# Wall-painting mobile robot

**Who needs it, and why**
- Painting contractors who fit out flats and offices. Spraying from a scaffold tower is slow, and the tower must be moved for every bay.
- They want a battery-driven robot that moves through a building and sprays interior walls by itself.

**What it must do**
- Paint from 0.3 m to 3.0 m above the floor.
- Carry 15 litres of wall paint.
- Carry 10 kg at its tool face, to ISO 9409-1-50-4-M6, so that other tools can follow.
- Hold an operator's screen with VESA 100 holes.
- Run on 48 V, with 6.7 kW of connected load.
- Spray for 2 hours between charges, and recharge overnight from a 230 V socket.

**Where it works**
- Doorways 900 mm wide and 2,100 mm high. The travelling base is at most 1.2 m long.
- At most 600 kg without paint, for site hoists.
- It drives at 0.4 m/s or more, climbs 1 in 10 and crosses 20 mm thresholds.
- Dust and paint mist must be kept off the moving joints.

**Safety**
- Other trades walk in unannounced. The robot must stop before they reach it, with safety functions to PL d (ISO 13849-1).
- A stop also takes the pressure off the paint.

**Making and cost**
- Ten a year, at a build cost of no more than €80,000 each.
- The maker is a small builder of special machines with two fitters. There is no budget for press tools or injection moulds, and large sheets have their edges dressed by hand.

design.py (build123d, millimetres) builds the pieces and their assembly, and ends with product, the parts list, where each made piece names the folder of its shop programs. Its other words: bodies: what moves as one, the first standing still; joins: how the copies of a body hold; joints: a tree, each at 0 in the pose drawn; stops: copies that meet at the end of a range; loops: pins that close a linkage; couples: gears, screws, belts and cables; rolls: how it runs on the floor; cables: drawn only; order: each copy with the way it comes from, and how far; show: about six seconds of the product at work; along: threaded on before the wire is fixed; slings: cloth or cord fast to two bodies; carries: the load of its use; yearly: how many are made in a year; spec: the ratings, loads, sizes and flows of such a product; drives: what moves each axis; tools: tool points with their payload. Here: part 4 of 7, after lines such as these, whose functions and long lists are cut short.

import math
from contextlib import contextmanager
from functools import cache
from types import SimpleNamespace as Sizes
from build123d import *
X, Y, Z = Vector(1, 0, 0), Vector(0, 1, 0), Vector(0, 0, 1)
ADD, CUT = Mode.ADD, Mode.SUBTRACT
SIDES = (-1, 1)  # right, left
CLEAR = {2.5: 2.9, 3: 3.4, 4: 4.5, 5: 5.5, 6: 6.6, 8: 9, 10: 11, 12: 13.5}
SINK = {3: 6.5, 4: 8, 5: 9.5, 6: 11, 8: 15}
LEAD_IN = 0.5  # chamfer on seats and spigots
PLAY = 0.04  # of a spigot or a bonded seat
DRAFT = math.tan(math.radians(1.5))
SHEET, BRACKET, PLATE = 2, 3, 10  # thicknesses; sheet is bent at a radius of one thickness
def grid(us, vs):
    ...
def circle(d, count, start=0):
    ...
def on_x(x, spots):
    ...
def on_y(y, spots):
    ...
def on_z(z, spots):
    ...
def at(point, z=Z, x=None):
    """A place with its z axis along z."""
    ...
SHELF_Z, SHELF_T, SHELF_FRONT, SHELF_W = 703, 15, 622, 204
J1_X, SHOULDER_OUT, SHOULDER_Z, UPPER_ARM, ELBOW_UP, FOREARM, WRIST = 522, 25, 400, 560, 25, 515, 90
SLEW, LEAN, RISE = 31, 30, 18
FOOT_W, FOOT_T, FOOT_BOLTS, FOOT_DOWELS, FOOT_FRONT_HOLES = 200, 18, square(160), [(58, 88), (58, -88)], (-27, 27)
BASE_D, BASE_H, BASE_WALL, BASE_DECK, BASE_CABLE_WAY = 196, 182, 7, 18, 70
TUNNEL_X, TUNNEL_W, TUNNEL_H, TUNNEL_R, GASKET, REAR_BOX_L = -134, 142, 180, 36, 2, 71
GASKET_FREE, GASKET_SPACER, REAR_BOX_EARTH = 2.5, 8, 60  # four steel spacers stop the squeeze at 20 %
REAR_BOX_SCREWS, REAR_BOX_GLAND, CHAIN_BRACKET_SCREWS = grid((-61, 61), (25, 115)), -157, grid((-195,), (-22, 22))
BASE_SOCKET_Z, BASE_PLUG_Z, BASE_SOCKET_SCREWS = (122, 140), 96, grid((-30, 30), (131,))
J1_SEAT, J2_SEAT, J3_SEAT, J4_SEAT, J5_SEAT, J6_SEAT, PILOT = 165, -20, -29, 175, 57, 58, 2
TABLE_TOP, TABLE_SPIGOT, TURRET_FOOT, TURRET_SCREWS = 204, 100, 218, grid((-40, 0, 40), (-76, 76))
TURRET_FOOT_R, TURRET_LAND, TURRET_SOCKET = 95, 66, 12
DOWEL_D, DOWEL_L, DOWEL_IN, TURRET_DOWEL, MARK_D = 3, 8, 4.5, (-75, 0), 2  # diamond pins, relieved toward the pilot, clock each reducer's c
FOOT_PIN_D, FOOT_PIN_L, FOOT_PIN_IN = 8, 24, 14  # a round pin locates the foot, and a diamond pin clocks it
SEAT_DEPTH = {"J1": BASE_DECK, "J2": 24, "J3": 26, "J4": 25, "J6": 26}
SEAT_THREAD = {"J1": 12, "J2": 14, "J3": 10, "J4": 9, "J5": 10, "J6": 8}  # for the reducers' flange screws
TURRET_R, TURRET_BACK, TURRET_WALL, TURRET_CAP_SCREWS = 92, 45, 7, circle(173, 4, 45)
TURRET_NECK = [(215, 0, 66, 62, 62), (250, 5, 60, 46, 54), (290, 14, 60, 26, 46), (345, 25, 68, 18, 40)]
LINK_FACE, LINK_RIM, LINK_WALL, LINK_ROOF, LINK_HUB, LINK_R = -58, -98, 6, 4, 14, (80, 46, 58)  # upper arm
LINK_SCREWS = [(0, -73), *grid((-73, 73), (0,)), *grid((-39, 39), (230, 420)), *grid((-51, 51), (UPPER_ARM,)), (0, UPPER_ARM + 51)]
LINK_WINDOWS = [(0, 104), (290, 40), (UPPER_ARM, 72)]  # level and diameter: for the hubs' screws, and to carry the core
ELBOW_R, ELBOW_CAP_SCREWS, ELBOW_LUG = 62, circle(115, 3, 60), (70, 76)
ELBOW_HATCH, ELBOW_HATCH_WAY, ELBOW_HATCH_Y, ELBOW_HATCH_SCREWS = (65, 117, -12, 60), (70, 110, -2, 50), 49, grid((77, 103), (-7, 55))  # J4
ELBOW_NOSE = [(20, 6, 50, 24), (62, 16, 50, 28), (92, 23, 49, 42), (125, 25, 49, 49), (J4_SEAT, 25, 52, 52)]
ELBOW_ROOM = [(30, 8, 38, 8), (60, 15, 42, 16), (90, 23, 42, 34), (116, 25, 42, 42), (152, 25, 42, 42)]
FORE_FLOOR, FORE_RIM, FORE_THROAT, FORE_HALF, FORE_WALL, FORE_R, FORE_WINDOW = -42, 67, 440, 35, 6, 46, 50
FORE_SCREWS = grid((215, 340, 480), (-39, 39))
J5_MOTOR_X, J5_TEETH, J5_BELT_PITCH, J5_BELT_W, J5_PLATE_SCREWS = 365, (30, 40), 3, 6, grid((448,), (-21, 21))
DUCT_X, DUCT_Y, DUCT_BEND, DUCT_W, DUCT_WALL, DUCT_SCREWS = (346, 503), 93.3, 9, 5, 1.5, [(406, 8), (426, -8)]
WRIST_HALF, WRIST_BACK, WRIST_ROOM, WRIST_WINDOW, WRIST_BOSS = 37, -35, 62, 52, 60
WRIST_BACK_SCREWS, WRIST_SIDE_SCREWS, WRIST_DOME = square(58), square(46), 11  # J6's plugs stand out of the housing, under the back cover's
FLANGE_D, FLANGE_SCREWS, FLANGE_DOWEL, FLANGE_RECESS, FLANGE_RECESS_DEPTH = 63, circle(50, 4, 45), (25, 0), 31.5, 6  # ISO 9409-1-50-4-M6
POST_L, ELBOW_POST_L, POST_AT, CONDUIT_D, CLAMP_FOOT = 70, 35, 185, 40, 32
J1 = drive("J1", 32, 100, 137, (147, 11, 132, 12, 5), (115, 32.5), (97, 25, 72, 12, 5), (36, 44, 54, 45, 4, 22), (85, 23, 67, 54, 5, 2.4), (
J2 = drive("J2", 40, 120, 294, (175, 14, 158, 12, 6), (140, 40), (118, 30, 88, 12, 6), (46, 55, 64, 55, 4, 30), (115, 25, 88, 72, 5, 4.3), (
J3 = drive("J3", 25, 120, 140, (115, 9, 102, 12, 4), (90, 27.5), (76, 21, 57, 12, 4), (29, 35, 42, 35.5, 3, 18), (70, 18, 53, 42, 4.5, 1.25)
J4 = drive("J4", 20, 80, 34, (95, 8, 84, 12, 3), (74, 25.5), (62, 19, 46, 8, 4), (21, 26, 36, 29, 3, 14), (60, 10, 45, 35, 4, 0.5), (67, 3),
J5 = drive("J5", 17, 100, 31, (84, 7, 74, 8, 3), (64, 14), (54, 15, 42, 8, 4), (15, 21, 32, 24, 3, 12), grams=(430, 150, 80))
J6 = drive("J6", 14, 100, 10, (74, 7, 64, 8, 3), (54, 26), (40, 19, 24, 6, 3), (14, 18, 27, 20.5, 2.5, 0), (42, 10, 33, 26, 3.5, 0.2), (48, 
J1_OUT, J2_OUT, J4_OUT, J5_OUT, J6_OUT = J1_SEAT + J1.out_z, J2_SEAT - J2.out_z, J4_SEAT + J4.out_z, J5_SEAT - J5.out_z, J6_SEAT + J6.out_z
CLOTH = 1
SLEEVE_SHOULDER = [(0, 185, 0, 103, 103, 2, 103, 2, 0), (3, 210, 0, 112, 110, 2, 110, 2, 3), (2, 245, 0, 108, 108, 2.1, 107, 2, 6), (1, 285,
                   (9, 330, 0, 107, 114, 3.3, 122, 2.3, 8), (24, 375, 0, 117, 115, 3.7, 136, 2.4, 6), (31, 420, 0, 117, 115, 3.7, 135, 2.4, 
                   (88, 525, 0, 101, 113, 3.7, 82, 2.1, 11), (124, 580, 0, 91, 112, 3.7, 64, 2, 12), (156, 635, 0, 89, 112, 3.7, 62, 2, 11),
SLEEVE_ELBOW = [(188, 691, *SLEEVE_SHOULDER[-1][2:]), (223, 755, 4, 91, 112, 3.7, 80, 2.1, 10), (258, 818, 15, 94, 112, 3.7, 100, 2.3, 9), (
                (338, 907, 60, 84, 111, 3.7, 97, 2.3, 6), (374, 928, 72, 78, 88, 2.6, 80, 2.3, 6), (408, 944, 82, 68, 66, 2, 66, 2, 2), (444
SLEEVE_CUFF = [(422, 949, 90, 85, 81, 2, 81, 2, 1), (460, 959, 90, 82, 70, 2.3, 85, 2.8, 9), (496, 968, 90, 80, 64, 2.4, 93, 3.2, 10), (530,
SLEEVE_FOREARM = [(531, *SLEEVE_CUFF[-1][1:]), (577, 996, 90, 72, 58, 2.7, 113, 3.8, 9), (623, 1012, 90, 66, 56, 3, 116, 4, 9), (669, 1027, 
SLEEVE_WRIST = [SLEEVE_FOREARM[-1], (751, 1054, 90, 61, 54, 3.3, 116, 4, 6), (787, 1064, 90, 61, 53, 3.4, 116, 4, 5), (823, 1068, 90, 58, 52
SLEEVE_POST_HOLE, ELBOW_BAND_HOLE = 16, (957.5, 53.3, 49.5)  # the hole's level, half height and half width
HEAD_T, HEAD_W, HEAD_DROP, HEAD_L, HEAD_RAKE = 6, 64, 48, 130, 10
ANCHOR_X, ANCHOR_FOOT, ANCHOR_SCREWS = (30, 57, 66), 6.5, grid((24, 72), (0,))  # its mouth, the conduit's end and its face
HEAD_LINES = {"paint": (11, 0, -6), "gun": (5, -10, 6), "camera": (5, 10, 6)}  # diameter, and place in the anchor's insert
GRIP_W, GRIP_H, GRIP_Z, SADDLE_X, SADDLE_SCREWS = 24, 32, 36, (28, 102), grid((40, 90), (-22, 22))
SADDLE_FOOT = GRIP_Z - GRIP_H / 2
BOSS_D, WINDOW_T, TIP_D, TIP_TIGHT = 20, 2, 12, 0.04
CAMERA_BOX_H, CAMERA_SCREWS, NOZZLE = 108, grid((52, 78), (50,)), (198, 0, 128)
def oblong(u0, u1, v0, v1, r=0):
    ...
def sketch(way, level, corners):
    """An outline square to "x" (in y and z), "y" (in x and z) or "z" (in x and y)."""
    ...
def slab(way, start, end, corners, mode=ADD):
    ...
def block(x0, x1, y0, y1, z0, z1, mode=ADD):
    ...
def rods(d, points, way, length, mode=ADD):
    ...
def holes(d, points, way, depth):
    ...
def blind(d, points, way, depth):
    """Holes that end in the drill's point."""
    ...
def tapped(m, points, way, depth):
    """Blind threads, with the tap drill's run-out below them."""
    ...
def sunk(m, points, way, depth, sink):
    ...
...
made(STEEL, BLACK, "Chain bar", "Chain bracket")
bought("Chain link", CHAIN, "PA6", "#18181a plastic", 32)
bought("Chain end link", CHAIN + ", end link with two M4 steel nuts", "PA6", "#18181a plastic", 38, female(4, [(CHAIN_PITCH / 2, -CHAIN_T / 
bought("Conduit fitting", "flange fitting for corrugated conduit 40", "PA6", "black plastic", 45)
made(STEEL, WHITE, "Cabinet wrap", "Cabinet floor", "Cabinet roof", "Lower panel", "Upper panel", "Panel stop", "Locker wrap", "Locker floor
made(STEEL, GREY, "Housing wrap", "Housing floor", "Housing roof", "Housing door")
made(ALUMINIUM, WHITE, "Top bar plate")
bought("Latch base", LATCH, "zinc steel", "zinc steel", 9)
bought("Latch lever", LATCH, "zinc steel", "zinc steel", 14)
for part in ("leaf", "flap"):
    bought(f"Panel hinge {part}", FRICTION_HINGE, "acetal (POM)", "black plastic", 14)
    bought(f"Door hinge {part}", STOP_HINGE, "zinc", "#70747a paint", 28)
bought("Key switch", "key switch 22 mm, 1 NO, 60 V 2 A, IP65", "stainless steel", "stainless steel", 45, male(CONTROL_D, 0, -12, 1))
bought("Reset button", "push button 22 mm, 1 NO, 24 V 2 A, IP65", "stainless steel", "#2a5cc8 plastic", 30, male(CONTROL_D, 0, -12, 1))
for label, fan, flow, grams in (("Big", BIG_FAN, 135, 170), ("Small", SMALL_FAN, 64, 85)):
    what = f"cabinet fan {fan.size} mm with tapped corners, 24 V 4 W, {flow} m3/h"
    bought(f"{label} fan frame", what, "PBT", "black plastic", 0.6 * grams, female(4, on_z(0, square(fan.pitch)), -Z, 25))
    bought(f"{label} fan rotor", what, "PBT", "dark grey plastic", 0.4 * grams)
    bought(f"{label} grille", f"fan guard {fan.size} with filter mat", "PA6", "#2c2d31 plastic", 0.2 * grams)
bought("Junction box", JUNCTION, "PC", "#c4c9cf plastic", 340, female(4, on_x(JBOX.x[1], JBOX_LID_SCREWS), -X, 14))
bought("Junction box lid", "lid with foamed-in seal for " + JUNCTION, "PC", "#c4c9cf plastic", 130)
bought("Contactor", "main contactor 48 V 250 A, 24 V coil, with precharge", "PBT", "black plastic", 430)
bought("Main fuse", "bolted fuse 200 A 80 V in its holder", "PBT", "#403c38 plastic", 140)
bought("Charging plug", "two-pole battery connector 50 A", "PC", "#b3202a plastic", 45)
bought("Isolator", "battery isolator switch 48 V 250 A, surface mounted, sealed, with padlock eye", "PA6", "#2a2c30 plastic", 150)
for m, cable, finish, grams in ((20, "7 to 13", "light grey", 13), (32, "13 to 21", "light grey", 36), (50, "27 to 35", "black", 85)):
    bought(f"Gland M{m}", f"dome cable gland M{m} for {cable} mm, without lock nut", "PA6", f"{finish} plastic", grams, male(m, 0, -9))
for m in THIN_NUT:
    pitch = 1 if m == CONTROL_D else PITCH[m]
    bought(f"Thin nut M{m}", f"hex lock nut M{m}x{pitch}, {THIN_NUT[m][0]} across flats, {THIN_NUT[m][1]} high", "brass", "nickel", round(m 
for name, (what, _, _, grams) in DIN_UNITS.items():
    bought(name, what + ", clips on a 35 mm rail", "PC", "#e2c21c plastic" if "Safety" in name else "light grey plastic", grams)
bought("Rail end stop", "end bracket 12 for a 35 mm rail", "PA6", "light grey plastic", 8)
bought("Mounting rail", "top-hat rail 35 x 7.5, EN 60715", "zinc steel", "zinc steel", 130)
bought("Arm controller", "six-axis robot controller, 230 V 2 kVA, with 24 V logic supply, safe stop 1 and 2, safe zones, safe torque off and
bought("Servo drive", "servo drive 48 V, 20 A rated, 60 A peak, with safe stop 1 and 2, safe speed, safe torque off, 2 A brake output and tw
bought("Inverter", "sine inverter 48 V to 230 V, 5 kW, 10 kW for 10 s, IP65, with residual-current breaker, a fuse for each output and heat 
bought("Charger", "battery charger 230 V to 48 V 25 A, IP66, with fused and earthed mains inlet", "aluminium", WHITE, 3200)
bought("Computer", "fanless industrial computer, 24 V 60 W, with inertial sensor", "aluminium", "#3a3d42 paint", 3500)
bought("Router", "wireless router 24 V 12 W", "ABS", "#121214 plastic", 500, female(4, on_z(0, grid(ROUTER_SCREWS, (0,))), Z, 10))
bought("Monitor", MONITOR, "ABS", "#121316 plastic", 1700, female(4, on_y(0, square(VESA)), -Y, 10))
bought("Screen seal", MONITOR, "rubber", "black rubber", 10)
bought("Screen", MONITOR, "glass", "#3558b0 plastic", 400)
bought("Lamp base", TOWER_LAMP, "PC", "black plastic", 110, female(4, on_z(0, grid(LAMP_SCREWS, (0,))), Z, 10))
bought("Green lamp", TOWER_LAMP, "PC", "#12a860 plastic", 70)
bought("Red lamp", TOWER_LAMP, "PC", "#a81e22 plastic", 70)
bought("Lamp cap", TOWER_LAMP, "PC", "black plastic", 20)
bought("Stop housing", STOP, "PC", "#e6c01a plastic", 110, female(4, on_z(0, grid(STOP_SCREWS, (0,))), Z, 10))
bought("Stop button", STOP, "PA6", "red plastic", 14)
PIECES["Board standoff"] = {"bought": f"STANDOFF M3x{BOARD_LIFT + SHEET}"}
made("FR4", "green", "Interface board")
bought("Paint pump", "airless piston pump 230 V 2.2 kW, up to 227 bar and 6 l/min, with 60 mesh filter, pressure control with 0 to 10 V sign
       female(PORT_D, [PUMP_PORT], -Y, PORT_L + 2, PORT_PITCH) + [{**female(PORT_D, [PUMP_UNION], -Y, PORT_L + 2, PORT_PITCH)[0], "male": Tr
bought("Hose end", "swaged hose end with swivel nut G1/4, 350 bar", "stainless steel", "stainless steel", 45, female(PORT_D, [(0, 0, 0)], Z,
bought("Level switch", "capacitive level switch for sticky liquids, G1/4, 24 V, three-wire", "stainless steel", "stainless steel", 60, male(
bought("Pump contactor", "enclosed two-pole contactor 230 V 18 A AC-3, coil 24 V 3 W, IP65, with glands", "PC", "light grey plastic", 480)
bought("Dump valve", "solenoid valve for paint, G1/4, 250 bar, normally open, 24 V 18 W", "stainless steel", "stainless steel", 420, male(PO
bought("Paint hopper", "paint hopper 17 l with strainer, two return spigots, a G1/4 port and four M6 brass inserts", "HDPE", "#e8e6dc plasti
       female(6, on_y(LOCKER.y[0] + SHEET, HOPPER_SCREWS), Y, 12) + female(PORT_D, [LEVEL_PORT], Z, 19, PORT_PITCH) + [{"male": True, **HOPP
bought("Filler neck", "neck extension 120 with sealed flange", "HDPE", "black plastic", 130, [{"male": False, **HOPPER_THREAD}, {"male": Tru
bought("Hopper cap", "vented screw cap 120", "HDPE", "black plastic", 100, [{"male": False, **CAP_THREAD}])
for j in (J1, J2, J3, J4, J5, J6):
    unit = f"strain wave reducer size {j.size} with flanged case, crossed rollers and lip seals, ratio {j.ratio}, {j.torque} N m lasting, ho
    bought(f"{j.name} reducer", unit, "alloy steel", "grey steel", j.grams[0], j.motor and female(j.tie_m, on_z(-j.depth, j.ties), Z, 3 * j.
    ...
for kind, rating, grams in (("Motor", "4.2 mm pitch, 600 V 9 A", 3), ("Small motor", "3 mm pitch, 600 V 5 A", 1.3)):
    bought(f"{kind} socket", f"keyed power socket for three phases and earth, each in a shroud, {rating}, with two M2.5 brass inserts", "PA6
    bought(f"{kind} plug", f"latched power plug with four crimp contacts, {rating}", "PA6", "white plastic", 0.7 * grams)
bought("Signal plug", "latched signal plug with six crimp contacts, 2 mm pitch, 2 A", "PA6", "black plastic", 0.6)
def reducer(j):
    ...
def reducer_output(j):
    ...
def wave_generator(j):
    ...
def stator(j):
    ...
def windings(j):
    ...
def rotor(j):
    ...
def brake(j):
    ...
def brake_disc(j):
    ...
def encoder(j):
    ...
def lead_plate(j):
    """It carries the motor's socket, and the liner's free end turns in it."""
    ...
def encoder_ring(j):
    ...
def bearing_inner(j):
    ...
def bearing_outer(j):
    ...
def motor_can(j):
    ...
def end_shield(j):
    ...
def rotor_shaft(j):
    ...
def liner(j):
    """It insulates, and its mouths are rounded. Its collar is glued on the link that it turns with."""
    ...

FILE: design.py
def make_j4_bearing_outer():
    return bearing_outer(J4)


def make_j4_motor_can():
    return motor_can(J4)


def make_j4_end_shield():
    return end_shield(J4)


def make_j4_rotor_shaft():
    return rotor_shaft(J4)


def make_j5_reducer():
    return reducer(J5)


def make_j5_reducer_output():
    return reducer_output(J5)


def make_j5_wave_generator():
    return wave_generator(J5)


def make_j5_liner():
    return liner(J5)


def make_j6_reducer():
    return reducer(J6)


def make_j6_reducer_output():
    return reducer_output(J6)


def make_j6_wave_generator():
    return wave_generator(J6)


def make_j6_stator():
    return stator(J6)


def make_j6_windings():
    return windings(J6)


def make_j6_rotor():
    return rotor(J6)


def make_j6_brake():
    return brake(J6)


def make_j6_brake_disc():
    return brake_disc(J6)


def make_j6_encoder():
    return encoder(J6)


def make_j6_lead_plate():
    return lead_plate(J6)


def make_j6_encoder_ring():
    return encoder_ring(J6)


def make_j6_bearing_inner():
    return bearing_inner(J6)


def make_j6_bearing_outer():
    return bearing_outer(J6)


def make_j6_motor_can():
    return motor_can(J6)


def make_j6_end_shield():
    return end_shield(J6)


def make_j6_rotor_shaft():
    return rotor_shaft(J6)


# ================================================================ Arm links
made(CASTING, BLACK, "Arm base")
made(CASTING, WHITE, "Turret", "Upper arm", "Elbow housing", "Forearm")
made(ALUMINIUM, BLACK, "Rear box")
made("silicone", "light grey rubber", "Rear box gasket")
made(ALUMINIUM, "aluminium", "Turntable", "Wrist housing", "Tool flange", "Wrist motor plate")
made(BENDING_ALUMINIUM, WHITE, "Upper arm cover", "Elbow hatch", "Wrist side cover")
made("PA12", "white plastic", "Shoulder cap", "Elbow cap", "Belt cover", "Lead duct", "Wrist back cover")
# Each joint's seat in the link that carries it, and in the link that it turns
SEATS = {"J1": (at((0, 0, J1_SEAT), Z, -X), Pos(0, 0, J1_SEAT)), "J2": (at((SHOULDER_OUT, J2_SEAT, SHOULDER_Z), -Y), at((0, J2_SEAT, 0), -Y)),
         "J3": (at((0, J3_SEAT, 0), -Y), at((0, J3_SEAT, UPPER_ARM), -Y)), "J4": (at((J4_SEAT, 0, ELBOW_UP), X), at((J4_SEAT, 0, 0), X)),
         "J5": (at((FOREARM, J5_SEAT, 0), -Y), at((0, J5_SEAT, 0), -Y)), "J6": (at((J6_SEAT, 0, 0), X), at((J6_SEAT - WRIST, 0, 0), X))}


def moved(place, points):
    return [(place * Pos(*p)).position for p in points]


def turned_by(place, way):
    return (place * Pos(*way)).position - place.position


def seat_dowel(j):
    return moved(SEATS[j.name][0], [(j.pcd / 2, 0, 0)])


def output_dowel(j):
    return moved(SEATS[j.name][1], [(j.out_pcd / 2, 0, j.out_z)])


def reducer_seat(j):
    """The bore and the threads that take a reducer."""
    place = SEATS[j.name][0]
    seat(j.body, place, SEAT_DEPTH[j.name])
    holes(j.flange_room, [place.position], turned_by(place, Z), j.out_z)
    tapped(j.m, moved(place, on_z(0, j.flange_screws)), turned_by(place, -Z), SEAT_THREAD[j.name])
    holes(DOWEL_D, seat_dowel(j), turned_by(place, -Z), DOWEL_IN + 1.5)


def output_seat(j, thickness, rim):
    """The recess and the holes by which a link sits on a reducer's output, and the zero mark on its rim."""
    place = SEATS[j.name][1]
    way = turned_by(place, Z)
    seat(j.out_d + PLAY, place * at((0, 0, j.out_z - PILOT), -Z), PILOT)
    holes(CLEAR[j.out_m], moved(place, on_z(j.out_z, j.out_screws)), way, thickness)
    holes(DOWEL_D, output_dowel(j), way, thickness)
    blind(MARK_D, moved(place, [(-rim - 1, 0, j.out_z + 1)]), turned_by(place, X), 2.5)
    if j.liner:
        holes(j.liner_hole, moved(place, [(0, 0, j.out_z)]), way, thickness)


def drafted(way, start, end, outline, mode=ADD, lean=DRAFT):
    """outline(d), which lies d inside its full size, leaning in from start to end."""
    loft([sketch(way, start, outline(0)), sketch(way, end, outline(abs(end - start) * lean))], ruled=True, mode=mode)


def tunnel_section(low=0, foot_r=0):
    half, top = TUNNEL_W / 2, TUNNEL_W / 2 - TUNNEL_H * DRAFT
    return [(-half, low, foot_r), (half, low, foot_r), (top, TUNNEL_H, TUNNEL_R), (-top, TUNNEL_H, TUNNEL_R)]


@cache
def arm_base_outside():
    r, lean = BASE_D / 2, math.tan(math.radians(1.1))
    with BuildPart() as base:
        drafted("z", 0, FOOT_T, lambda d: oblong(d - FOOT_W / 2, FOOT_W / 2 - d, d - FOOT_W / 2, FOOT_W / 2 - d, 10 - d))
        turned([(0, 1), (r, 1), (r - BASE_H * lean, BASE_H, 3), (0, BASE_H)])
        slab("x", TUNNEL_X, -40, tunnel_section())
        turned([(0, J1_SEAT), (r - 13, J1_SEAT, 3), (r - 12, BASE_H), (0, BASE_H)], CUT)
    return base.part


@cache
def arm_base_room():
    r, deck = BASE_D / 2 - BASE_WALL, J1_SEAT - BASE_DECK
    with BuildPart() as room:
        turned([(0, 0), (r, 0), (r - deck * DRAFT, deck, 8), (0, deck)])
        drafted("z", 0, deck - 4, lambda d: oblong(TUNNEL_X + 12 + d, -30, d - 54, 54 - d, 10))
        drafted("z", deck - 6, TUNNEL_H - 11, lambda d: oblong(TUNNEL_X + 16 + d, -92 - d, d - 46, 46 - d, 8))
        rods(BASE_CABLE_WAY, [(TUNNEL_X, 0, BASE_CABLE_WAY)], X, 20)
    return room.part


def make_arm_base():
    with BuildPart() as base:
        add(arm_base_outside())
        add(arm_base_room(), mode=CUT)
        reducer_seat(J1)
        holes(CLEAR[10], on_z(0, FOOT_BOLTS), Z, FOOT_T)
        tapped(5, on_x(TUNNEL_X, REAR_BOX_SCREWS), X, 12)
        holes(FOOT_PIN_D, on_z(0, FOOT_DOWELS), Z, FOOT_T)
        blind(CLEAR[5], on_x(FOOT_W / 2, grid(FOOT_FRONT_HOLES, (FOOT_T / 2,))), -X, 6)
        blind(MARK_D, [(BASE_D / 2, 0, BASE_H - 8)], -X, 5)
    return base.part


REAR_BOX_ROOM = [(-53, 14, 12), (53, 14, 12), (53, 166, 26), (-53, 166, 26)]
REAR_BOX_X = (TUNNEL_X - GASKET - REAR_BOX_L, TUNNEL_X - GASKET)


def make_rear_box():
    back, mouth = REAR_BOX_X
    with BuildPart() as case:
        slab("x", back, mouth, tunnel_section(2, 14))
        slab("x", back + 7, mouth, REAR_BOX_ROOM, CUT)
        sunk(5, on_x(back, REAR_BOX_SCREWS), X, REAR_BOX_L, 12)
        holes(25, [(REAR_BOX_GLAND, 0, TUNNEL_H)], -Z, 14)
        tapped(5, on_z(TUNNEL_H, CHAIN_BRACKET_SCREWS), -Z, 8.5)
        holes(CLEAR[6], [(back, 0, REAR_BOX_EARTH)], X, 7)
        holes(CLEAR[4], on_x(back, BASE_SOCKET_SCREWS), X, 7)
    return case.part


def make_rear_box_gasket():  # drawn as cut, before it is squeezed
    start, end = (TUNNEL_X - GASKET / 2 + side * GASKET_FREE / 2 for side in SIDES)
    with BuildPart() as gasket:
        slab("x", start, end, tunnel_section(2, 14))
        slab("x", start, end, REAR_BOX_ROOM, CUT)
        holes(GASKET_SPACER + 1, on_x(start, REAR_BOX_SCREWS), X, GASKET_FREE)
    return gasket.part


bought("Gasket spacer", f"spacer 5.3 x {GASKET_SPACER} x {GASKET}, steel", "zinc steel", "zinc steel", 0.45)
bought("Elbow gland", "90 degree cable gland M25 for 11 to 17 mm", "PA6", "black plastic", 38, male(25, 0, -9))
ELBOW_GLAND_Z, REAR_BOX_WALL = 24, REAR_BOX_X[0] + 7
BASE_CONNECTOR = "keyed rectangular connector with latches, 54 poles and earth, 250 V 10 A"
bought("Base socket", BASE_CONNECTOR, "PC", "light grey plastic", 95, female(4, on_x(REAR_BOX_WALL, BASE_SOCKET_SCREWS), X, 10))
bought("Base plug", BASE_CONNECTOR, "PC", "light grey plastic", 85)
bought("Turntable seal", "axial lip seal 172 x 190 x 6, nbr", "rubber NBR", "black rubber", 20)


def make_base_socket():
    with BuildPart() as socket:
        block(REAR_BOX_WALL, REAR_BOX_GLAND + 11, -42, 42, *BASE_SOCKET_Z)
        holes(4, on_x(REAR_BOX_WALL, BASE_SOCKET_SCREWS), X, 10)
    return socket.part


def make_base_plug():
    with BuildPart() as plug:
        slab("z", BASE_PLUG_Z, BASE_SOCKET_Z[0], oblong(REAR_BOX_GLAND - 25, REAR_BOX_GLAND + 11, -38, 38, 4))
    return plug.part


def make_turntable_seal():  # its lip runs on the base's milled rim
    top, outer = J1_OUT - PILOT, BASE_D / 2 - 3
    with BuildPart() as seal:
        turned([(outer, top), (outer - 9, top), (outer - 9, top - 3), (outer - 7, BASE_H - 0.3), (outer - 5.5, BASE_H - 0.3), (outer - 6.5, top - 3), (outer, top - 3)])
    return seal.part


def make_gasket_spacer():
    with BuildPart() as spacer:
        tube(GASKET_SPACER, 5.3, 0, GASKET)
    return spacer.part


def make_elbow_gland():
    with BuildPart() as fitting:
        turned([(0, -9), (12.5, -9), (12.5, ELBOW_GLAND_Z + 12.5, 11), (0, ELBOW_GLAND_Z + 12.5)])
        hexagon(30, 0, 5)
        rods(23, [(0, 0, ELBOW_GLAND_Z)], -Y, 24)
        rods(30, [(0, -24, ELBOW_GLAND_Z)], -Y, 22)
        holes(19, [(0, 0, -9)], Z, ELBOW_GLAND_Z + 17.5)
        holes(16.5, [(0, 0, ELBOW_GLAND_Z)], -Y, 46)
    return fitting.part


def turntable_profile():
    c, r, low, recess, spigot, hole = LEAD_IN, BASE_D / 2, J1_OUT - PILOT, (J1.out_d + PLAY) / 2, (TABLE_SPIGOT - PLAY) / 2, J1.liner_hole / 2
    return [(r, BASE_H + 2), (r, TABLE_TOP), (spigot, TABLE_TOP), (spigot, TABLE_TOP + 3 - c), (spigot - c, TABLE_TOP + 3), (hole, TABLE_TOP + 3), (hole, J1_OUT), (recess, J1_OUT), (recess, low + c), (recess + c, low), (r - 3, low), (r - 3, BASE_H + 2)]


def make_turntable():
    with BuildPart() as table:
        turned(turntable_profile())
        sunk(5, on_z(TABLE_TOP + 3, J1.out_screws), -Z, TABLE_TOP + 3 - J1_OUT, 9)
        holes(8, on_z(TABLE_TOP, TURRET_SCREWS), -Z, TABLE_TOP - J1_OUT + PILOT)
        holes(DOWEL_D, output_dowel(J1), Z, TABLE_TOP + 3 - J1_OUT)
        holes(DOWEL_D, on_z(TABLE_TOP, [TURRET_DOWEL]), -Z, DOWEL_IN + 1.5)
        blind(MARK_D, [(BASE_D / 2, 0, J1_OUT + 4)], -X, 1.5)
    return table.part


def neck(wall):
    """The turret's neck: sections of two half ellipses."""
    sections = []
    for z, x, a, right, left in TURRET_NECK:
        halves = [Edge.make_ellipse(a - wall, b - wall, Plane((x, 0, z)), *span) for b, span in ((left, (0, 180)), (right, (180, 360)))]
        sections.append(Face(Wire(halves)))
    return sections


def barrel(r, y0, y1):
    """A joint's barrel between two faces, drafted from the parting at y = 0."""
    return [(0, -y0), (r + y0 * DRAFT, -y0), (r, 0), (r - y1 * DRAFT, -y1), (0, -y1)]


SHOULDER = at((SHOULDER_OUT, 0, SHOULDER_Z), -Y)


@cache
def turret_outside():
    with BuildPart() as turret:
        turned([(0, TABLE_TOP), (TURRET_FOOT_R, TABLE_TOP), (TURRET_FOOT_R, TURRET_FOOT + 2), (56, TURRET_FOOT + 9), (0, TURRET_FOOT + 9)])
        loft(neck(0))
        turned(barrel(TURRET_R, J2_SEAT, TURRET_BACK), place=SHOULDER)
    return turret.part


@cache
def turret_room():
    with BuildPart() as room:
        r, end = TURRET_R - TURRET_WALL, -TURRET_BACK - 30
        turned([(0, 2), (r, 2, 4), (r, end), (0, end)], place=SHOULDER)
        holes(9, moved(SHOULDER, on_z(2, TURRET_CAP_SCREWS)), Y, 2 - end)  # bosses for the cap's screws
        loft(neck(TURRET_WALL))
    return room.part


def make_turret():
    with BuildPart() as turret:
        add(turret_outside())
        add(turret_room(), mode=CUT)
        seat(TABLE_SPIGOT, at((0, 0, TABLE_TOP), -Z), TURRET_SOCKET)
        for side in SIDES:  # lands for the foot's screws
            block(-100, 100, side * TURRET_LAND, side * 100, TURRET_FOOT, TURRET_FOOT + 12, CUT)
        holes(CLEAR[8], on_z(TABLE_TOP, TURRET_SCREWS), Z, TURRET_FOOT - TABLE_TOP)
        holes(DOWEL_D, on_z(TABLE_TOP, [TURRET_DOWEL]), Z, DOWEL_IN + 1.5)
        reducer_seat(J2)
        tapped(3, moved(SHOULDER, on_z(-TURRET_BACK, TURRET_CAP_SCREWS)), -Y, 8)
    return turret.part


def motor_cap(r, inner, height, screws):
    with BuildPart() as cap:
        for wall, mode in ((0, ADD), (2.5, CUT)):
            turned([(0, 0), (inner + 2.5 - wall, 0), (inner - 2 - wall, height - 26 - wall / 2, 14 - wall), (0.52 * inner - wall / 2, height - wall, 14 - wall), (0, height - wall)], mode)
        tube(2 * r, 2 * inner, 0, 3)
        holes(CLEAR[3], on_z(0, screws), Z, 3)
    return cap.part


def make_shoulder_cap():
    return motor_cap(TURRET_R - 1, 81, 82, TURRET_CAP_SCREWS)


def make_elbow_cap():
    return motor_cap(ELBOW_R - 0.5, 52, 70, ELBOW_CAP_SCREWS)


def link_outline(d):
    root, waist, tip = (r - d for r in LINK_R)
    half = [(root, -root, root), (root, 45, 120), (waist, 160, 160), (waist, 450, 160), (tip, 520, 100), (tip, UPPER_ARM + tip, tip)]
    return half + [(-x, z, r) for x, z, r in half[::-1]]


LINK_POST = at((-LINK_R[1] + 20 * DRAFT, LINK_RIM + 20, POST_AT), (-X + Y * DRAFT).normalized(), Z)
ELBOW_POST = at((ELBOW_LUG[0], -14, ELBOW_LUG[1] - 14 * DRAFT), (Z - Y * DRAFT).normalized(), X)


@cache
def upper_arm_outside():
    with BuildPart() as link:
        drafted("y", LINK_RIM, LINK_FACE, link_outline)
        for j, z in ((J2, 0), (J3, UPPER_ARM)):
            turned([(0, LINK_FACE), (j.out_d / 2 + 5.5, LINK_FACE), (j.out_d / 2 + 5, J2_OUT + PILOT), (0, J2_OUT + PILOT)], place=at((0, 0, z), Y))
    return link.part


@cache
def upper_arm_room():  # the link is a closed box, which takes J1's torque as torsion
    roof, floor = LINK_RIM + LINK_ROOF, LINK_FACE - LINK_WALL
    with BuildPart() as room:
        drafted("y", roof, floor, lambda d: link_outline(d + LINK_WALL))
        fillet(room.faces().filter_by(Plane.XZ).edges(), 3)
        holes(12, on_y(roof, LINK_SCREWS + [(8 - LINK_R[1], POST_AT)]), Y, floor - roof)  # bosses
        for z, d in LINK_WINDOWS:
            rods(d, [(0, LINK_RIM, z)], Y, LINK_ROOF + 1)
    return room.part


def make_upper_arm():
    with BuildPart() as link:
        add(upper_arm_outside())
        add(upper_arm_room(), mode=CUT)
        for j in (J2, J3):
            output_seat(j, LINK_HUB, j.out_d / 2 + 5)
        tapped(4, on_y(LINK_RIM, LINK_SCREWS), Y, 10)
        tapped(6, [LINK_POST.position], turned_by(LINK_POST, -Z), 9)
    return link.part


def make_upper_arm_cover():
    with BuildPart() as cover:
        slab("y", LINK_RIM - SHEET, LINK_RIM, link_outline(0))
        holes(CLEAR[4], on_y(LINK_RIM, LINK_SCREWS), -Y, SHEET)
    return cover.part


def nose(rows):
    return [Face(Wire([Edge.make_ellipse(high + 0.01, wide, Plane((x, 0, z), x_dir=Z, z_dir=X))])) for x, z, high, wide in rows]


ELBOW = at((0, 0, 0), -Y)


def hatch_outline(sizes, r, y):
    """The elbow hatch's boss or its window at a level y, drafted toward the hatch's face."""
    (x0, x1, z0, z1), grow = sizes, (ELBOW_HATCH_Y - y) * DRAFT
    return sketch("y", y, oblong(x0 - grow, x1 + grow, z0 - grow, z1 + grow, r + grow))


@cache
def elbow_outside():
    x, top = ELBOW_LUG
    with BuildPart() as elbow:
        turned(barrel(ELBOW_R, J3_SEAT, -J3_SEAT), place=ELBOW)
        loft(nose(ELBOW_NOSE))
        for side in SIDES:
            drafted("y", 0, side * 23, lambda d: oblong(x - 10 + d, x + 10 - d, 36, top - d, 2))
        loft([hatch_outline(ELBOW_HATCH, 10, y) for y in (6, ELBOW_HATCH_Y)], ruled=True)
    return elbow.part


@cache
def elbow_room():
    with BuildPart() as room:
        loft(nose(ELBOW_ROOM))
        turned([(0, 13), (ELBOW_R - 9, 13, 3), (ELBOW_R - 9, J3_SEAT - 30), (0, J3_SEAT - 30)], place=ELBOW)
        loft([hatch_outline(ELBOW_HATCH_WAY, 6, y) for y in (6, ELBOW_HATCH_Y)], ruled=True)
    return room.part


def make_elbow_housing():
    with BuildPart() as elbow:
        add(elbow_outside())
        add(elbow_room(), mode=CUT)
        reducer_seat(J3)
        reducer_seat(J4)
        tapped(3, moved(ELBOW, on_z(J3_SEAT, ELBOW_CAP_SCREWS)), -Y, 8)
        tapped(3, on_y(ELBOW_HATCH_Y, ELBOW_HATCH_SCREWS), -Y, 8)
        tapped(6, [ELBOW_POST.position], turned_by(ELBOW_POST, -Z), 9)
    return elbow.part


def make_elbow_hatch():
    with BuildPart() as hatch:
        slab("y", ELBOW_HATCH_Y, ELBOW_HATCH_Y + SHEET, oblong(*ELBOW_HATCH, 10))
        holes(CLEAR[3], on_y(ELBOW_HATCH_Y, ELBOW_HATCH_SCREWS), Y, SHEET)
    return hatch.part


FORE_BACK, FORE_HUB = J4_OUT - PILOT, 12
LINER_SEAT = {"J1": TABLE_TOP + 3 - J1_OUT, "J2": LINK_HUB, "J3": LINK_HUB, "J4": FORE_HUB, "J5": 5}


def forearm_outline(d):
    r = FORE_R - d
    return [(FORE_BACK, -r), (FOREARM + r, -r, r), (FOREARM + r, r, r), (FORE_BACK, r)]


def forearm_room(d):
    return oblong(J4_OUT + FORE_HUB, FORE_THROAT - 9 - d, FORE_WALL - FORE_HALF + d, FORE_HALF - FORE_WALL - d, 3)


@cache
def forearm_outside():
    with BuildPart() as forearm:
        drafted("y", FORE_RIM, J5_SEAT, forearm_outline)
        drafted("y", J5_SEAT, FORE_FLOOR, lambda d: [(FORE_BACK, d - FORE_HALF), (FORE_THROAT - d, d - FORE_HALF, 6), (FORE_THROAT - d, FORE_HALF - d, 6), (FORE_BACK, FORE_HALF - d)])
    return forearm.part


def make_forearm():
    with BuildPart() as forearm:
        add(forearm_outside())
        drafted("y", FORE_RIM, FORE_FLOOR + FORE_WALL, forearm_room, CUT)
        output_seat(J4, FORE_HUB, -FORE_FLOOR)
        holes(FORE_WINDOW, [(FORE_THROAT, 0, 0)], -X, 14)  # the driver reaches J4's screws through here
        seat(J5.body, SEATS["J5"][0], FORE_RIM - J5_SEAT)
        holes(J5.m, moved(SEATS["J5"][0], on_z(0, J5.flange_screws)), Y, FORE_RIM - J5_SEAT)
        holes(DOWEL_D, seat_dowel(J5), Y, FORE_RIM - J5_SEAT)
        holes(3, on_y(J5_SEAT, FORE_SCREWS), Y, FORE_RIM - J5_SEAT)
        holes(4, on_y(J5_SEAT, J5_PLATE_SCREWS), Y, FORE_RIM - J5_SEAT)
    return forearm.part


BELT_COVER_LOW, BELT_COVER_HIGH, BELT_COVER_HOLE = 76, 104, 3.6  # ISO 273 coarse, for the print's shrinkage


def make_belt_cover():
    with BuildPart() as cover:
        slab("y", FORE_RIM, FORE_RIM + 3, forearm_outline(0))
        for wall, mode in ((0, ADD), (2.5, CUT)):
            half = 35.5 - wall
            slab("y", FORE_RIM, BELT_COVER_LOW - wall, oblong(FORE_BACK + 6 + wall, 400, 2 - half, half - 2, 10 - wall), mode)
            drafted("y", FORE_RIM, BELT_COVER_HIGH - wall, lambda d: [(J5_MOTOR_X - 50 + wall + 5 * d, d - half, 14), (FOREARM + half - d, d - half, half - d), (FOREARM + half - d, half - d, half - d), (J5_MOTOR_X - 50 + wall + 5 * d, half - d, 14)], mode, 0.08)
        holes(BELT_COVER_HOLE, on_y(FORE_RIM, FORE_SCREWS), Y, 3)
    return cover.part


WRIST_SERVO, J5_MOTOR_SCREWS, J5_PLATE = "servo motor 100 W, 0.32 N m, 40 flange, with absolute encoder and spring brake", circle(46, 2, 45), 4
J5_PULLEY = J5_SEAT - J5.input
bought("J5 motor", WRIST_SERVO, "aluminium", BLACK, 600, female(4, on_z(0, J5_MOTOR_SCREWS), -Z, 8))
bought("J5 motor shaft", WRIST_SERVO, "steel", "bright steel", 16)
bought("J5 motor pulley", "timing pulley HTD 3M, 30 teeth, 6 mm belt, bore 8", "aluminium", "aluminium", 14, female(3, [(9, 0, -2.5)], -X, 5))
bought("J5 pulley", "timing pulley HTD 3M, 40 teeth, 6 mm belt, bore 15, four screw holes", "aluminium", "aluminium", 22)
bought("J5 belt", "timing belt round-tooth 3 mm, 6 wide, endless, 405 long, 135 teeth", "rubber", "black rubber", 6)


def make_j5_motor():
    with BuildPart() as motor:
        slab("z", -98, 0, oblong(-20, 20, -20, 20, 3))
        rods(30, [(0, 0, 0)], Z, 2.5)
        holes(8.2, [(0, 0, 2.5)], -Z, 22.7)
        holes(4, on_z(0, J5_MOTOR_SCREWS), -Z, 8)
    return motor.part


def make_j5_motor_shaft():
    with BuildPart() as shaft:
        rods(8, [(0, 0, -20)], Z, 45)
        block(3.5, 5, -4, 4, 5, 25, CUT)  # flat for the set screw
    return shaft.part


def make_j5_motor_pulley():
    with BuildPart() as pulley:
        rods(18, [(0, 0, -5)], Z, 5)
        toothed(J5_TEETH[0], J5_BELT_PITCH, 0, J5_BELT_W)
        holes(8, [(0, 0, -5)], Z, 15)
        holes(3, [(9, 0, -2.5)], -X, 9)
    return pulley.part


def make_j5_pulley():
    with BuildPart() as pulley:
        toothed(J5_TEETH[1], J5_BELT_PITCH, 0, J5_BELT_W)
        holes(J5.bore, [(0, 0, 0)], Z, 10)
        sunk(3, on_z(8.8, J5.in_screws), -Z, 8.8, 3.3)
    return pulley.part


def make_j5_belt():
    return belt(J5_TEETH, J5_BELT_PITCH, FOREARM - J5_MOTOR_X, J5_BELT_W)


J5_MOTOR = at((J5_MOTOR_X, FORE_RIM, 0), Y)


def make_wrist_motor_plate():
    with BuildPart() as plate:
        slab("y", FORE_RIM, FORE_RIM + J5_PLATE, oblong(J5_MOTOR_X - 26, 458, -28, 28, 6))
        holes(30.3, [J5_MOTOR.position], Y, J5_PLATE)
        holes(CLEAR[4], moved(J5_MOTOR, on_z(0, J5_MOTOR_SCREWS)), Y, J5_PLATE)
        holes(3, on_y(FORE_RIM, DUCT_SCREWS), Y, J5_PLATE)
        for x, z in J5_PLATE_SCREWS:  # slots, to tighten the belt
            slab("y", FORE_RIM, FORE_RIM + J5_PLATE, oblong(x - 4, x + 4, z - 2.25, z + 2.25, 2.25), CUT)
    return plate.part


def make_lead_duct():  # it stands inside the belt's loop and carries J6's lead over shaft and pulleys; the belt cover is its lid
    (rear, front), foot, top, half = DUCT_X, FORE_RIM + J5_PLATE, BELT_COVER_HIGH - 3, DUCT_W / 2 + DUCT_WALL
    back, x0, x1 = rear - 7, DUCT_SCREWS[0][0] - 8, DUCT_SCREWS[1][0] + 8
    with BuildPart() as duct:
        slab("z", -half, half, [(back, foot), (rear, foot), (rear, DUCT_Y, DUCT_BEND), (x0, DUCT_Y, 4), (x0, foot), (x1, foot), (x1 + 30, DUCT_Y, 10), (front, DUCT_Y), (front, top), (back, top, DUCT_BEND + 7)])
        slab("z", -DUCT_W / 2, DUCT_W / 2, [(back, foot), (rear - DUCT_WALL, foot), (rear - DUCT_WALL, DUCT_Y + DUCT_WALL, DUCT_BEND + DUCT_WALL), (front, DUCT_Y + DUCT_WALL), (front, top), (back, top)], CUT)
        slab("y", foot, foot + 3, oblong(x0, x1, -12, 12, 3))
        holes(CLEAR[3], on_y(foot, DUCT_SCREWS), Y, 3)
    return duct.part


WRIST_HUB = 8


def make_wrist_housing():
    h = WRIST_HALF
    with BuildPart() as wrist:
        slab("x", WRIST_BACK, J6_SEAT, oblong(-h, h, -h, h, 6))
        rods(WRIST_BOSS, [(0, h, 0)], Y, J5_OUT + PILOT - h)
        holes(WRIST_ROOM, [(WRIST_BACK, 0, 0)], X, J6_SEAT - SEAT_DEPTH["J6"] - WRIST_BACK)
        reducer_seat(J6)
        holes(WRIST_WINDOW, [(0, -h, 0)], Y, h)
        output_seat(J5, 24, WRIST_BOSS / 2)
        holes(SINK[4], moved(SEATS["J5"][1], on_z(J5.out_z + WRIST_HUB, J5.out_screws)), -Y, 20)
        holes(20, moved(SEATS["J5"][1], [(0, 0, J5.out_z + LINER_SEAT["J5"])]), -Y, 20)  # for the liner's collar
        tapped(3, on_x(WRIST_BACK, WRIST_BACK_SCREWS), X, 5)
        tapped(3, on_y(-h, WRIST_SIDE_SCREWS), Y, 6)
    return wrist.part


def make_wrist_back_cover():
    with BuildPart() as cover:
        slab("x", WRIST_BACK - SHEET, WRIST_BACK, oblong(-WRIST_HALF, WRIST_HALF, -WRIST_HALF, WRIST_HALF, 6))
        for wall, mode in ((SHEET, ADD), (0, CUT)):
            turned([(0, 0), (WRIST_ROOM / 2 + wall, 0), (WRIST_ROOM / 2 + wall, WRIST_DOME + wall, 7 + wall), (0, WRIST_DOME + wall)], mode, at((WRIST_BACK, 0, 0), -X))
        holes(CLEAR[3], on_x(WRIST_BACK, WRIST_BACK_SCREWS), -X, SHEET)
    return cover.part


def make_wrist_side_cover():
    with BuildPart() as cover:
        slab("y", -WRIST_HALF - SHEET, -WRIST_HALF, oblong(-30, 30, -30, 30, 6))
        holes(CLEAR[3], on_y(-WRIST_HALF, WRIST_SIDE_SCREWS), -Y, SHEET)
    return cover.part


FLANGE_T, FLANGE_SINK = WRIST - J6_OUT, 3.3


def tool_flange_profile():
    c, r, recess, centre, bore = LEAD_IN, FLANGE_D / 2, (J6.out_d + PLAY) / 2, FLANGE_RECESS / 2, J6.bore / 2
    return [(r, -FLANGE_T - PILOT), (r, -c), (r - c, 0), (centre + c, 0), (centre, -c), (centre, -FLANGE_RECESS_DEPTH), (bore, -FLANGE_RECESS_DEPTH), (bore, -FLANGE_T),
            (recess, -FLANGE_T), (recess, c - FLANGE_T - PILOT), (recess + c, -FLANGE_T - PILOT)]

def make_tool_flange():
    with BuildPart() as disc:
        turned(tool_flange_profile())
        sunk(3, on_z(-FLANGE_RECESS_DEPTH, J6.out_screws), -Z, FLANGE_T - FLANGE_RECESS_DEPTH, FLANGE_SINK)
        holes(DOWEL_D, [(J6.out_pcd / 2, 0, 0)], -Z, FLANGE_T)
        blind(MARK_D, [(-FLANGE_D / 2, 0, 1 - FLANGE_T)], X, 1.5)
        holes(6, on_z(0, FLANGE_SCREWS), -Z, FLANGE_T + PILOT)
        holes(6, on_z(0, [FLANGE_DOWEL]), -Z, FLANGE_T + PILOT)
    return disc.part


# ================================================================ The arm as it stands
BASE_AT = Pos(J1_X, 0, SHELF_Z)
TURRET_AT = BASE_AT * Rot(0, 0, SLEW)
IN_TURRET = {"upper arm": Pos(SHOULDER_OUT, 0, SHOULDER_Z) * Rot(0, LEAN, 0)}
IN_TURRET["elbow"] = IN_TURRET["upper arm"] * Pos(0, 0, UPPER_ARM) * Rot(0, -LEAN - RISE, 0)
IN_TURRET["forearm"] = IN_TURRET["elbow"] * Pos(0, 0, ELBOW_UP)
IN_TURRET["wrist"] = IN_TURRET["forearm"] * Pos(FOREARM, 0, 0) * Rot(0, RISE, 0)
IN_TURRET["flange"] = IN_TURRET["wrist"] * Pos(WRIST, 0, 0)
LINKS = {"frame": Location(), "carriage": BASE_AT, "turret": TURRET_AT, **{name: TURRET_AT * place for name, place in IN_TURRET.items()}}

# ================================================================ Sleeve: five tubes of two panels each, sewn to five elastic bands that gather them to the links
SLEEVES = {"Shoulder": SLEEVE_SHOULDER, "Elbow": SLEEVE_ELBOW, "Cuff": SLEEVE_CUFF, "Forearm": SLEEVE_FOREARM, "Wrist": SLEEVE_WRIST}
made("fabric", "#f1eff2 fabric", *[f"{part} sleeve {side}" for part in SLEEVES for side in ("right", "left")], "Base band", "Upper arm band", "Elbow band", "Forearm band", "Wrist band")
# The cloth is a coated knit that stretches by a third; the folded elbow asks a sixth of it
SLEEVE_POINTS = 48  # across one panel
SLEEVE_POSTS = {"Shoulder": IN_TURRET["upper arm"] * LINK_POST, "Elbow": IN_TURRET["elbow"] * ELBOW_POST}


def sleeve_line(row, side):
    """Points across one panel's outside. The folds run aslant along the arm."""
    x, z, tilt, half, *depths, fold = row
    depth, full = depths[:2] if side < 0 else depths[2:]
    across, run = Vector(math.cos(math.radians(tilt)), 0, -math.sin(math.radians(tilt))), (z + 1.3 * max(x - 380, 0)) / 150
    points = []
    for k in range(SLEEVE_POINTS + 1):
        a = math.pi * k / SLEEVE_POINTS
        c, s = math.cos(a), abs(math.sin(a))
        r = (abs(c) ** full + s ** full) ** (-1 / full)
        folds = math.cos(4 * a + side * run + 0.4 * math.sin(3 * a)) ** 4 * (0.85 + 0.4 * math.sin(3 * a + 1.7 * run))
        points.append(Vector(x, 0, z) + across * (half * r * c) + Y * side * (depth * r * s + fold * s * s * folds))
    return points


def faired(rows):
    """The rows, with one more between each two."""
    ends = [[2 * a - b for a, b in zip(rows[0], rows[1])], *rows, [2 * a - b for a, b in zip(rows[-1], rows[-2])]]
    between = [[(9 * (b + c) - a - d) / 16 for a, b, c, d in zip(*ends[k:k + 4])] for k in range(len(rows) - 1)]
    return [row for pair in zip(rows, between) for row in pair] + [rows[-1]]


@cache
def sleeve_lines(part, side):
    """The outside and the inside of a panel, section by section."""
    rows = faired(SLEEVES[part])
    outer, inner = [sleeve_line(row, side) for row in rows], []
    for i, (row, line) in enumerate(zip(rows, outer)):
        plane = Vector(math.sin(math.radians(row[2])), 0, math.cos(math.radians(row[2])))
        inner.append([])
        for k, p in enumerate(line):
            tangent = (line[k + 1] - line[k - 1]).normalized() if 0 < k < SLEEVE_POINTS else Y * side * (1 if k == 0 else -1)
            inward = plane.cross(tangent) * side
            along = outer[min(i + 1, len(outer) - 1)][k] - outer[max(i - 1, 0)][k]
            inner[-1].append(p + inward * CLOTH * min(math.hypot(1, along.dot(inward) / along.dot(plane)), 3))
    return outer, inner


def spline(points):
    return Edge.make_spline(points, parameters=list(range(len(points))))


def sleeve(part, side):
    with BuildPart() as cloth:
        add(Solid.make_loft([Wire([spline(o), Edge.make_line(o[-1], i[-1]), spline(i[::-1]), Edge.make_line(i[0], o[0])]) for o, i in zip(*sleeve_lines(part, side))]))
        if side < 0 and part in SLEEVE_POSTS:  # a conduit post comes through
            holes(SLEEVE_POST_HOLE, [SLEEVE_POSTS[part].position], turned_by(SLEEVE_POSTS[part], Z), POST_L + 20)
    return cloth.part


def make_shoulder_sleeve_right():
    return sleeve("Shoulder", -1)


def make_shoulder_sleeve_left():
    return sleeve("Shoulder", 1)


def make_elbow_sleeve_right():
    return sleeve("Elbow", -1)


def make_elbow_sleeve_left():
    return sleeve("Elbow", 1)


def make_cuff_sleeve_right():
    return sleeve("Cuff", -1)


def make_cuff_sleeve_left():
    return sleeve("Cuff", 1)


def make_forearm_sleeve_right():
    return sleeve("Forearm", -1)


def make_forearm_sleeve_left():
    return sleeve("Forearm", 1)


def make_wrist_sleeve_right():
    return sleeve("Wrist", -1)


def make_wrist_sleeve_left():
    return sleeve("Wrist", 1)


def collar(row, way):
    """A flat disc of cloth with the sleeve's section, still without its hole."""
    right, left = sleeve_line(row, -1), sleeve_line(row, 1)
    extrude(Face(Wire([spline(right), spline(left[::-1])])), CLOTH, dir=way)


def make_base_band():
    with BuildPart() as cuff:
        tube(2 * SLEEVE_SHOULDER[0][3], BASE_D, SLEEVE_SHOULDER[0][1] - CLOTH, SLEEVE_SHOULDER[0][1])
    return cuff.part


def make_upper_arm_band():
    z = SLEEVE_SHOULDER[-1][1]
    x, half = SHOULDER_OUT + (z + CLOTH / 2 - SHOULDER_Z) * math.tan(math.radians(LEAN)), LINK_R[1] / math.cos(math.radians(LEAN)) + 0.3
    with BuildPart() as ring:
        collar(SLEEVE_SHOULDER[-1], Z)
        block(x - half, x + half, LINK_RIM - SHEET, LINK_FACE, z, z + CLOTH, CUT)
    return ring.part


def make_elbow_band():
    with BuildPart() as ring:
        collar(SLEEVE_ELBOW[-1], X)
        extrude(nose([(SLEEVE_ELBOW[-1][0], *ELBOW_BAND_HOLE)]), CLOTH, dir=X, mode=CUT)
    return ring.part


def make_forearm_band():
    x, axis, slant = SLEEVE_CUFF[-1][0], IN_TURRET["forearm"].position, 1 / math.cos(math.radians(RISE))
    z = axis.Z + (x + CLOTH / 2 - axis.X) * math.tan(math.radians(RISE))
    half = [(FORE_FLOOR, FORE_HALF - 2.6), (J5_SEAT, FORE_HALF), (J5_SEAT, FORE_R), (FORE_RIM + 3, FORE_R), (BELT_COVER_LOW, 34)]
    with BuildPart() as ring:
        collar(SLEEVE_CUFF[-1], X)
        slab("x", x, x + CLOTH, [(y, z + h * slant + 0.2) for y, h in half] + [(y, z - h * slant - 0.2) for y, h in half[::-1]], CUT)
    return ring.part


def make_wrist_band():
    with BuildPart() as cuff:
        collar(SLEEVE_WRIST[-1], X)
        holes(J6.body, [(SLEEVE_WRIST[-1][0], 0, IN_TURRET["wrist"].position.Z)], X, CLOTH)
    return cuff.part


for name, length in (("Conduit post", POST_L), ("Short conduit post", ELBOW_POST_L)):
    bought(name, f"hexagon standoff M6 x {length}, male and female, steel", "steel", "zinc steel", round(0.64 * length), female(6, [(0, 0, length)], -Z, 13) + male(6, 0, -7))
bought("Conduit clamp", "sliding guide for corrugated conduit 40, with steel M6 stud", "PA6", "#55585f plastic", 30, male(6, 0, -6))


def conduit_post(length):
    with BuildPart() as post:
        hexagon(10, 0, length)
        rods(6, [(0, 0, 0)], -Z, 7)
        holes(6, [(0, 0, length)], -Z, 13)
    return post.part


def make_conduit_post():
    return conduit_post(POST_L)


def make_short_conduit_post():
    return conduit_post(ELBOW_POST_L)


def make_conduit_clamp():
    with BuildPart() as clamp:
        block(-9, 9, -9, 9, 0, 12)
        rods(CONDUIT_D + 14, [(-9, 0, CLAMP_FOOT)], X, 18)
        block(-9, 9, -5, 5, CLAMP_FOOT + 22, CLAMP_FOOT + 34)  # its catch
        holes(CONDUIT_D + 1, [(-9, 0, CLAMP_FOOT)], X, 18)
        rods(6, [(0, 0, 0)], -Z, 6)
    return clamp.part


# ================================================================ Spray head
made(BENDING_ALUMINIUM, WHITE, "Head bracket")
made(ALUMINIUM, WHITE, "Lower grip clamp", "Upper grip clamp")
made(ALUMINIUM, "aluminium", "Centring boss")
made("PA12", "white plastic", "Camera box")
made("acrylic", "clear", "Camera window")
GUN_THREAD = {"d": 22, "pitch": 1.8, "from": [NOZZLE[0], 0, 96], "to": [NOZZLE[0], 0, 101]}  # 7/8-14 UNF
FLANGE_FACE = at((0, 0, 0), X)
BRACKET_TOP = Pos(0, 0, -HEAD_DROP) * Rot(0, -HEAD_RAKE, 0) * Pos(0, 0, HEAD_T)  # the bracket's arm carries the gun
BOX_FLOOR = GRIP_Z + GRIP_H / 2 + 6
bought("Spray gun", "airless spray gun 250 bar with 24 V 18 W trigger solenoid", "aluminium", "#dcdde0 paint", 750, [{"male": True, **GUN_THREAD}])
bought("Tip guard", "tip guard 7/8 inch", "aluminium", "#e6e8ee plastic", 35, [{"male": False, **GUN_THREAD}])
bought("Spray tip", "reversible airless tip 0.48 mm, 50 degree fan", "PA6", "#4aa3c8 plastic", 15)
INSERT_D, INSERT_L = 6.4, 9.5
bought("Threaded insert", "knurled heat-set brass insert M5 x 9.5", "brass", "brass", 1.3, female(5, [(0, 0, 0)], Z, INSERT_L))
bought("Range camera", "depth camera 5 V 3 W, 62 x 46 x 44", "aluminium", "#2a2c30 paint", 140, female(3, [(x, -23, BOX_FLOOR + 30 + z) for x, z in CAMERA_SCREWS], Y, 8))
bought("Conduit anchor", "split end holder for corrugated conduit 40, with two ribs and a strain relief insert for three lines", "PA6", "#55585f plastic", 60)
ANCHOR_Z = -HEAD_T - CLAMP_FOOT


def make_head_bracket():
    rake = math.radians(HEAD_RAKE)
    with BuildPart() as bracket:
        slab("y", -HEAD_W / 2, HEAD_W / 2, bent([(0, 32), (0, -HEAD_DROP), (HEAD_L * math.cos(rake), HEAD_L * math.sin(rake) - HEAD_DROP)], HEAD_T, 1.5 * HEAD_T))
        holes(CLEAR[6], moved(FLANGE_FACE, on_z(0, FLANGE_SCREWS)), X, HEAD_T)
        holes(6, moved(FLANGE_FACE, on_z(0, [FLANGE_DOWEL])), X, HEAD_T)
        holes(BOSS_D, [(0, 0, 0)], X, HEAD_T)
        holes(CLEAR[5], moved(BRACKET_TOP, on_z(0, SADDLE_SCREWS)), turned_by(BRACKET_TOP, -Z), HEAD_T)
        holes(5, moved(BRACKET_TOP, on_z(0, ANCHOR_SCREWS)), turned_by(BRACKET_TOP, -Z), HEAD_T)
    return bracket.part


def make_conduit_anchor():  # its ribs lie in the conduit's grooves, and its insert grips hose and leads
    mouth, end, face = ANCHOR_X
    with BuildPart() as anchor:
        slab("z", -HEAD_T - ANCHOR_FOOT, -HEAD_T, oblong(ANCHOR_SCREWS[0][0] - 6, ANCHOR_SCREWS[1][0] + 6, -10, 10, 3))
        rods(CONDUIT_D + 14, [(mouth, 0, ANCHOR_Z)], X, face - mouth)
        block(mouth + 9, face - 9, -5, 5, ANCHOR_Z - 34, ANCHOR_Z - 22)  # its catch
        holes(CONDUIT_D + 0.4, [(mouth, 0, ANCHOR_Z)], X, end - mouth)
        for x in (end - 17, end - 8):
            turned(oblong(CONDUIT_D / 2 - 1.5, CONDUIT_D / 2 + 1, 0, 1.5), place=at((x, 0, ANCHOR_Z), X))
        for d, y, z in HEAD_LINES.values():
            holes(d, [(end, y, ANCHOR_Z + z)], X, face - end)
        holes(CLEAR[5], on_z(-HEAD_T, ANCHOR_SCREWS), -Z, ANCHOR_FOOT)
    return anchor.part


def centring_boss_profile():
    c, big, small, low = LEAD_IN, (FLANGE_RECESS - PLAY) / 2, (BOSS_D - PLAY) / 2, 0.5 - FLANGE_RECESS_DEPTH
    return [(0, low), (big - c, low), (big, low + c), (big, 0), (small, 0), (small, HEAD_T - c), (small - c, HEAD_T), (0, HEAD_T)]


def make_centring_boss():  # it centres the bracket in the flange's recess
    with BuildPart() as boss:
        turned(centring_boss_profile())
    return boss.part


def grip_clamp(z0, z1):
    with BuildPart() as jaw:
        slab("z", z0, z1, oblong(SADDLE_X[0] + 4, SADDLE_X[1] - 4, -30, 30, 4))
        block(*SADDLE_X, -GRIP_W / 2 - 0.1, GRIP_W / 2 + 0.1, SADDLE_FOOT, SADDLE_FOOT + GRIP_H, CUT)
        holes(CLEAR[5], on_z(z0, SADDLE_SCREWS), Z, z1 - z0)
    return jaw.part


def make_lower_grip_clamp():
    return grip_clamp(0, GRIP_Z - 0.5)


def make_upper_grip_clamp():
    return grip_clamp(GRIP_Z + 0.5, BOX_FLOOR)


def make_camera_box():
    with BuildPart() as case:
        slab("z", BOX_FLOOR, BOX_FLOOR + CAMERA_BOX_H, oblong(*SADDLE_X, -30, 30, 4))
        top = BOX_FLOOR + CAMERA_BOX_H
        slab("x", *SADDLE_X, [(-30, top - 2), (-28, top), (-30, top)], CUT)  # room for the window's bend
        slab("z", BOX_FLOOR + 16, BOX_FLOOR + CAMERA_BOX_H, oblong(SADDLE_X[0] + 3, SADDLE_X[1] - 3, -23, 27, 2), CUT)
        holes(INSERT_D, on_z(BOX_FLOOR, SADDLE_SCREWS), Z, 14)
        holes(CLEAR[3], [(x, -30, BOX_FLOOR + 30 + z) for x, z in CAMERA_SCREWS], Y, 7)
        holes(10, [(SADDLE_X[1], 0, BOX_FLOOR + 26)], -X, 3)
    return case.part


def make_camera_window():  # it keeps paint off the lenses, and is changed with two screws
    top = BOX_FLOOR + CAMERA_BOX_H
    with BuildPart() as window:
        slab("x", *SADDLE_X, bent([(-30, top - 36), (-30, top), (30, top)], WINDOW_T, 1.5 * WINDOW_T))
        holes(CLEAR[3], [(x, -30, BOX_FLOOR + 30 + z) for x, z in CAMERA_SCREWS], -Y, WINDOW_T)
    return window.part


def make_threaded_insert():  # its knurl, 7.1 across, melts into the nylon and isn't drawn
    with BuildPart() as insert:
        tube(INSERT_D + 0.04, 5, 0, INSERT_L)
    return insert.part


def make_range_camera():
    with BuildPart() as camera:
        slab("z", BOX_FLOOR + 58, BOX_FLOOR + 102, oblong(34, 96, -23, 23, 4))
        rods(14, on_z(BOX_FLOOR + 102, [(49, 0), (81, 0)]), Z, 2)
        holes(3, [(x, -23, BOX_FLOOR + 30 + z) for x, z in CAMERA_SCREWS], Y, 8)
    return camera.part


def make_spray_gun():
    x = NOZZLE[0]
    with BuildPart() as gun:
        slab("x", SADDLE_X[0], x - 8, oblong(-GRIP_W / 2, GRIP_W / 2, SADDLE_FOOT, SADDLE_FOOT + GRIP_H, 7))  # grip
        for x0 in (SADDLE_X[0] - 2.1, SADDLE_X[1] - 3.9):  # its butt and its finger rest
            slab("x", x0, x0 + 6, oblong(-GRIP_W / 2 - 3, GRIP_W / 2 + 3, SADDLE_FOOT - 3, SADDLE_FOOT + GRIP_H + 3, 9))
        slab("y", -14, 14, oblong(x - 20, x + 18, 6, 78, 9))  # head
        rods(24, [(x, 0, 78)], Z, 18)
        rods(22, [(x, 0, 96)], Z, 5)
        slab("y", -4, 4, [(x + 14, 8, 4), (x + 46, 12, 9), (x + 46, 44, 4), (x + 38, 44, 3), (x + 38, 20, 4), (x + 14, 20)])  # hook
        slab("y", -7, 7, [(x - 18, 66), (x - 18, 74), (108, 68), (108, 62)])  # trigger
        rods(26, [(132, 0, 68)], Z, 34)  # solenoid
        rods(13, [(150, 0, SADDLE_FOOT + 2)], -Z, 16)  # hose union, 1/4 inch
    return gun.part


def make_tip_guard():
    x, _, tip = NOZZLE
    with BuildPart() as guard:
        rods(30, [(x, 0, 96)], Z, 22)
        for side in SIDES:
            slab("y", -9, 9, [(x + side * 8, 118), (x + side * 15, 116), (x + side * 30, tip + 16, 2), (x + side * 24, tip + 19, 2)])
        holes(TIP_D, [(x - 15, 0, 108)], X, 30)
        holes(8, [(x, 0, 108)], Z, 10)
        holes(22, [(x, 0, 96)], Z, 5)
    return guard.part


def make_spray_tip():
    x = NOZZLE[0]
    with BuildPart() as tip:
        rods(TIP_D + TIP_TIGHT, [(x - 14, 0, 108)], X, 42)
        slab("y", -5, 5, oblong(x + 28, x + 44, 86, 128, 5))
    return tip.part


# ================================================================ Assembly: where each copy sits, what it moves with, and how it comes in
PLACES, BODIES, JOINS, ORDER, LATCHES, EARTHS = {}, {"frame": []}, [], [], {}, {}
bench = Sizes(body="frame", origin=Location(), steps=ORDER)
LENGTHS = (4, 5, 6, 8, 10, 12, 16, 20, 25, 30, 35, 40, 45, 50, 55, 60, 65, 70, 75)
SCREW_KINDS = {"Cap screw": "ISO4762", "Button screw": "ISO7380", "Set screw": "ISO4026"}
PIECES.update({"Base dowel": {"bought": f"ISO2338 {FOOT_PIN_D}x{FOOT_PIN_L}"}, "Flange dowel": {"bought": "ISO2338 6x12"}, "Mast dowel": {"bought": "ISO2338 5x16"}})
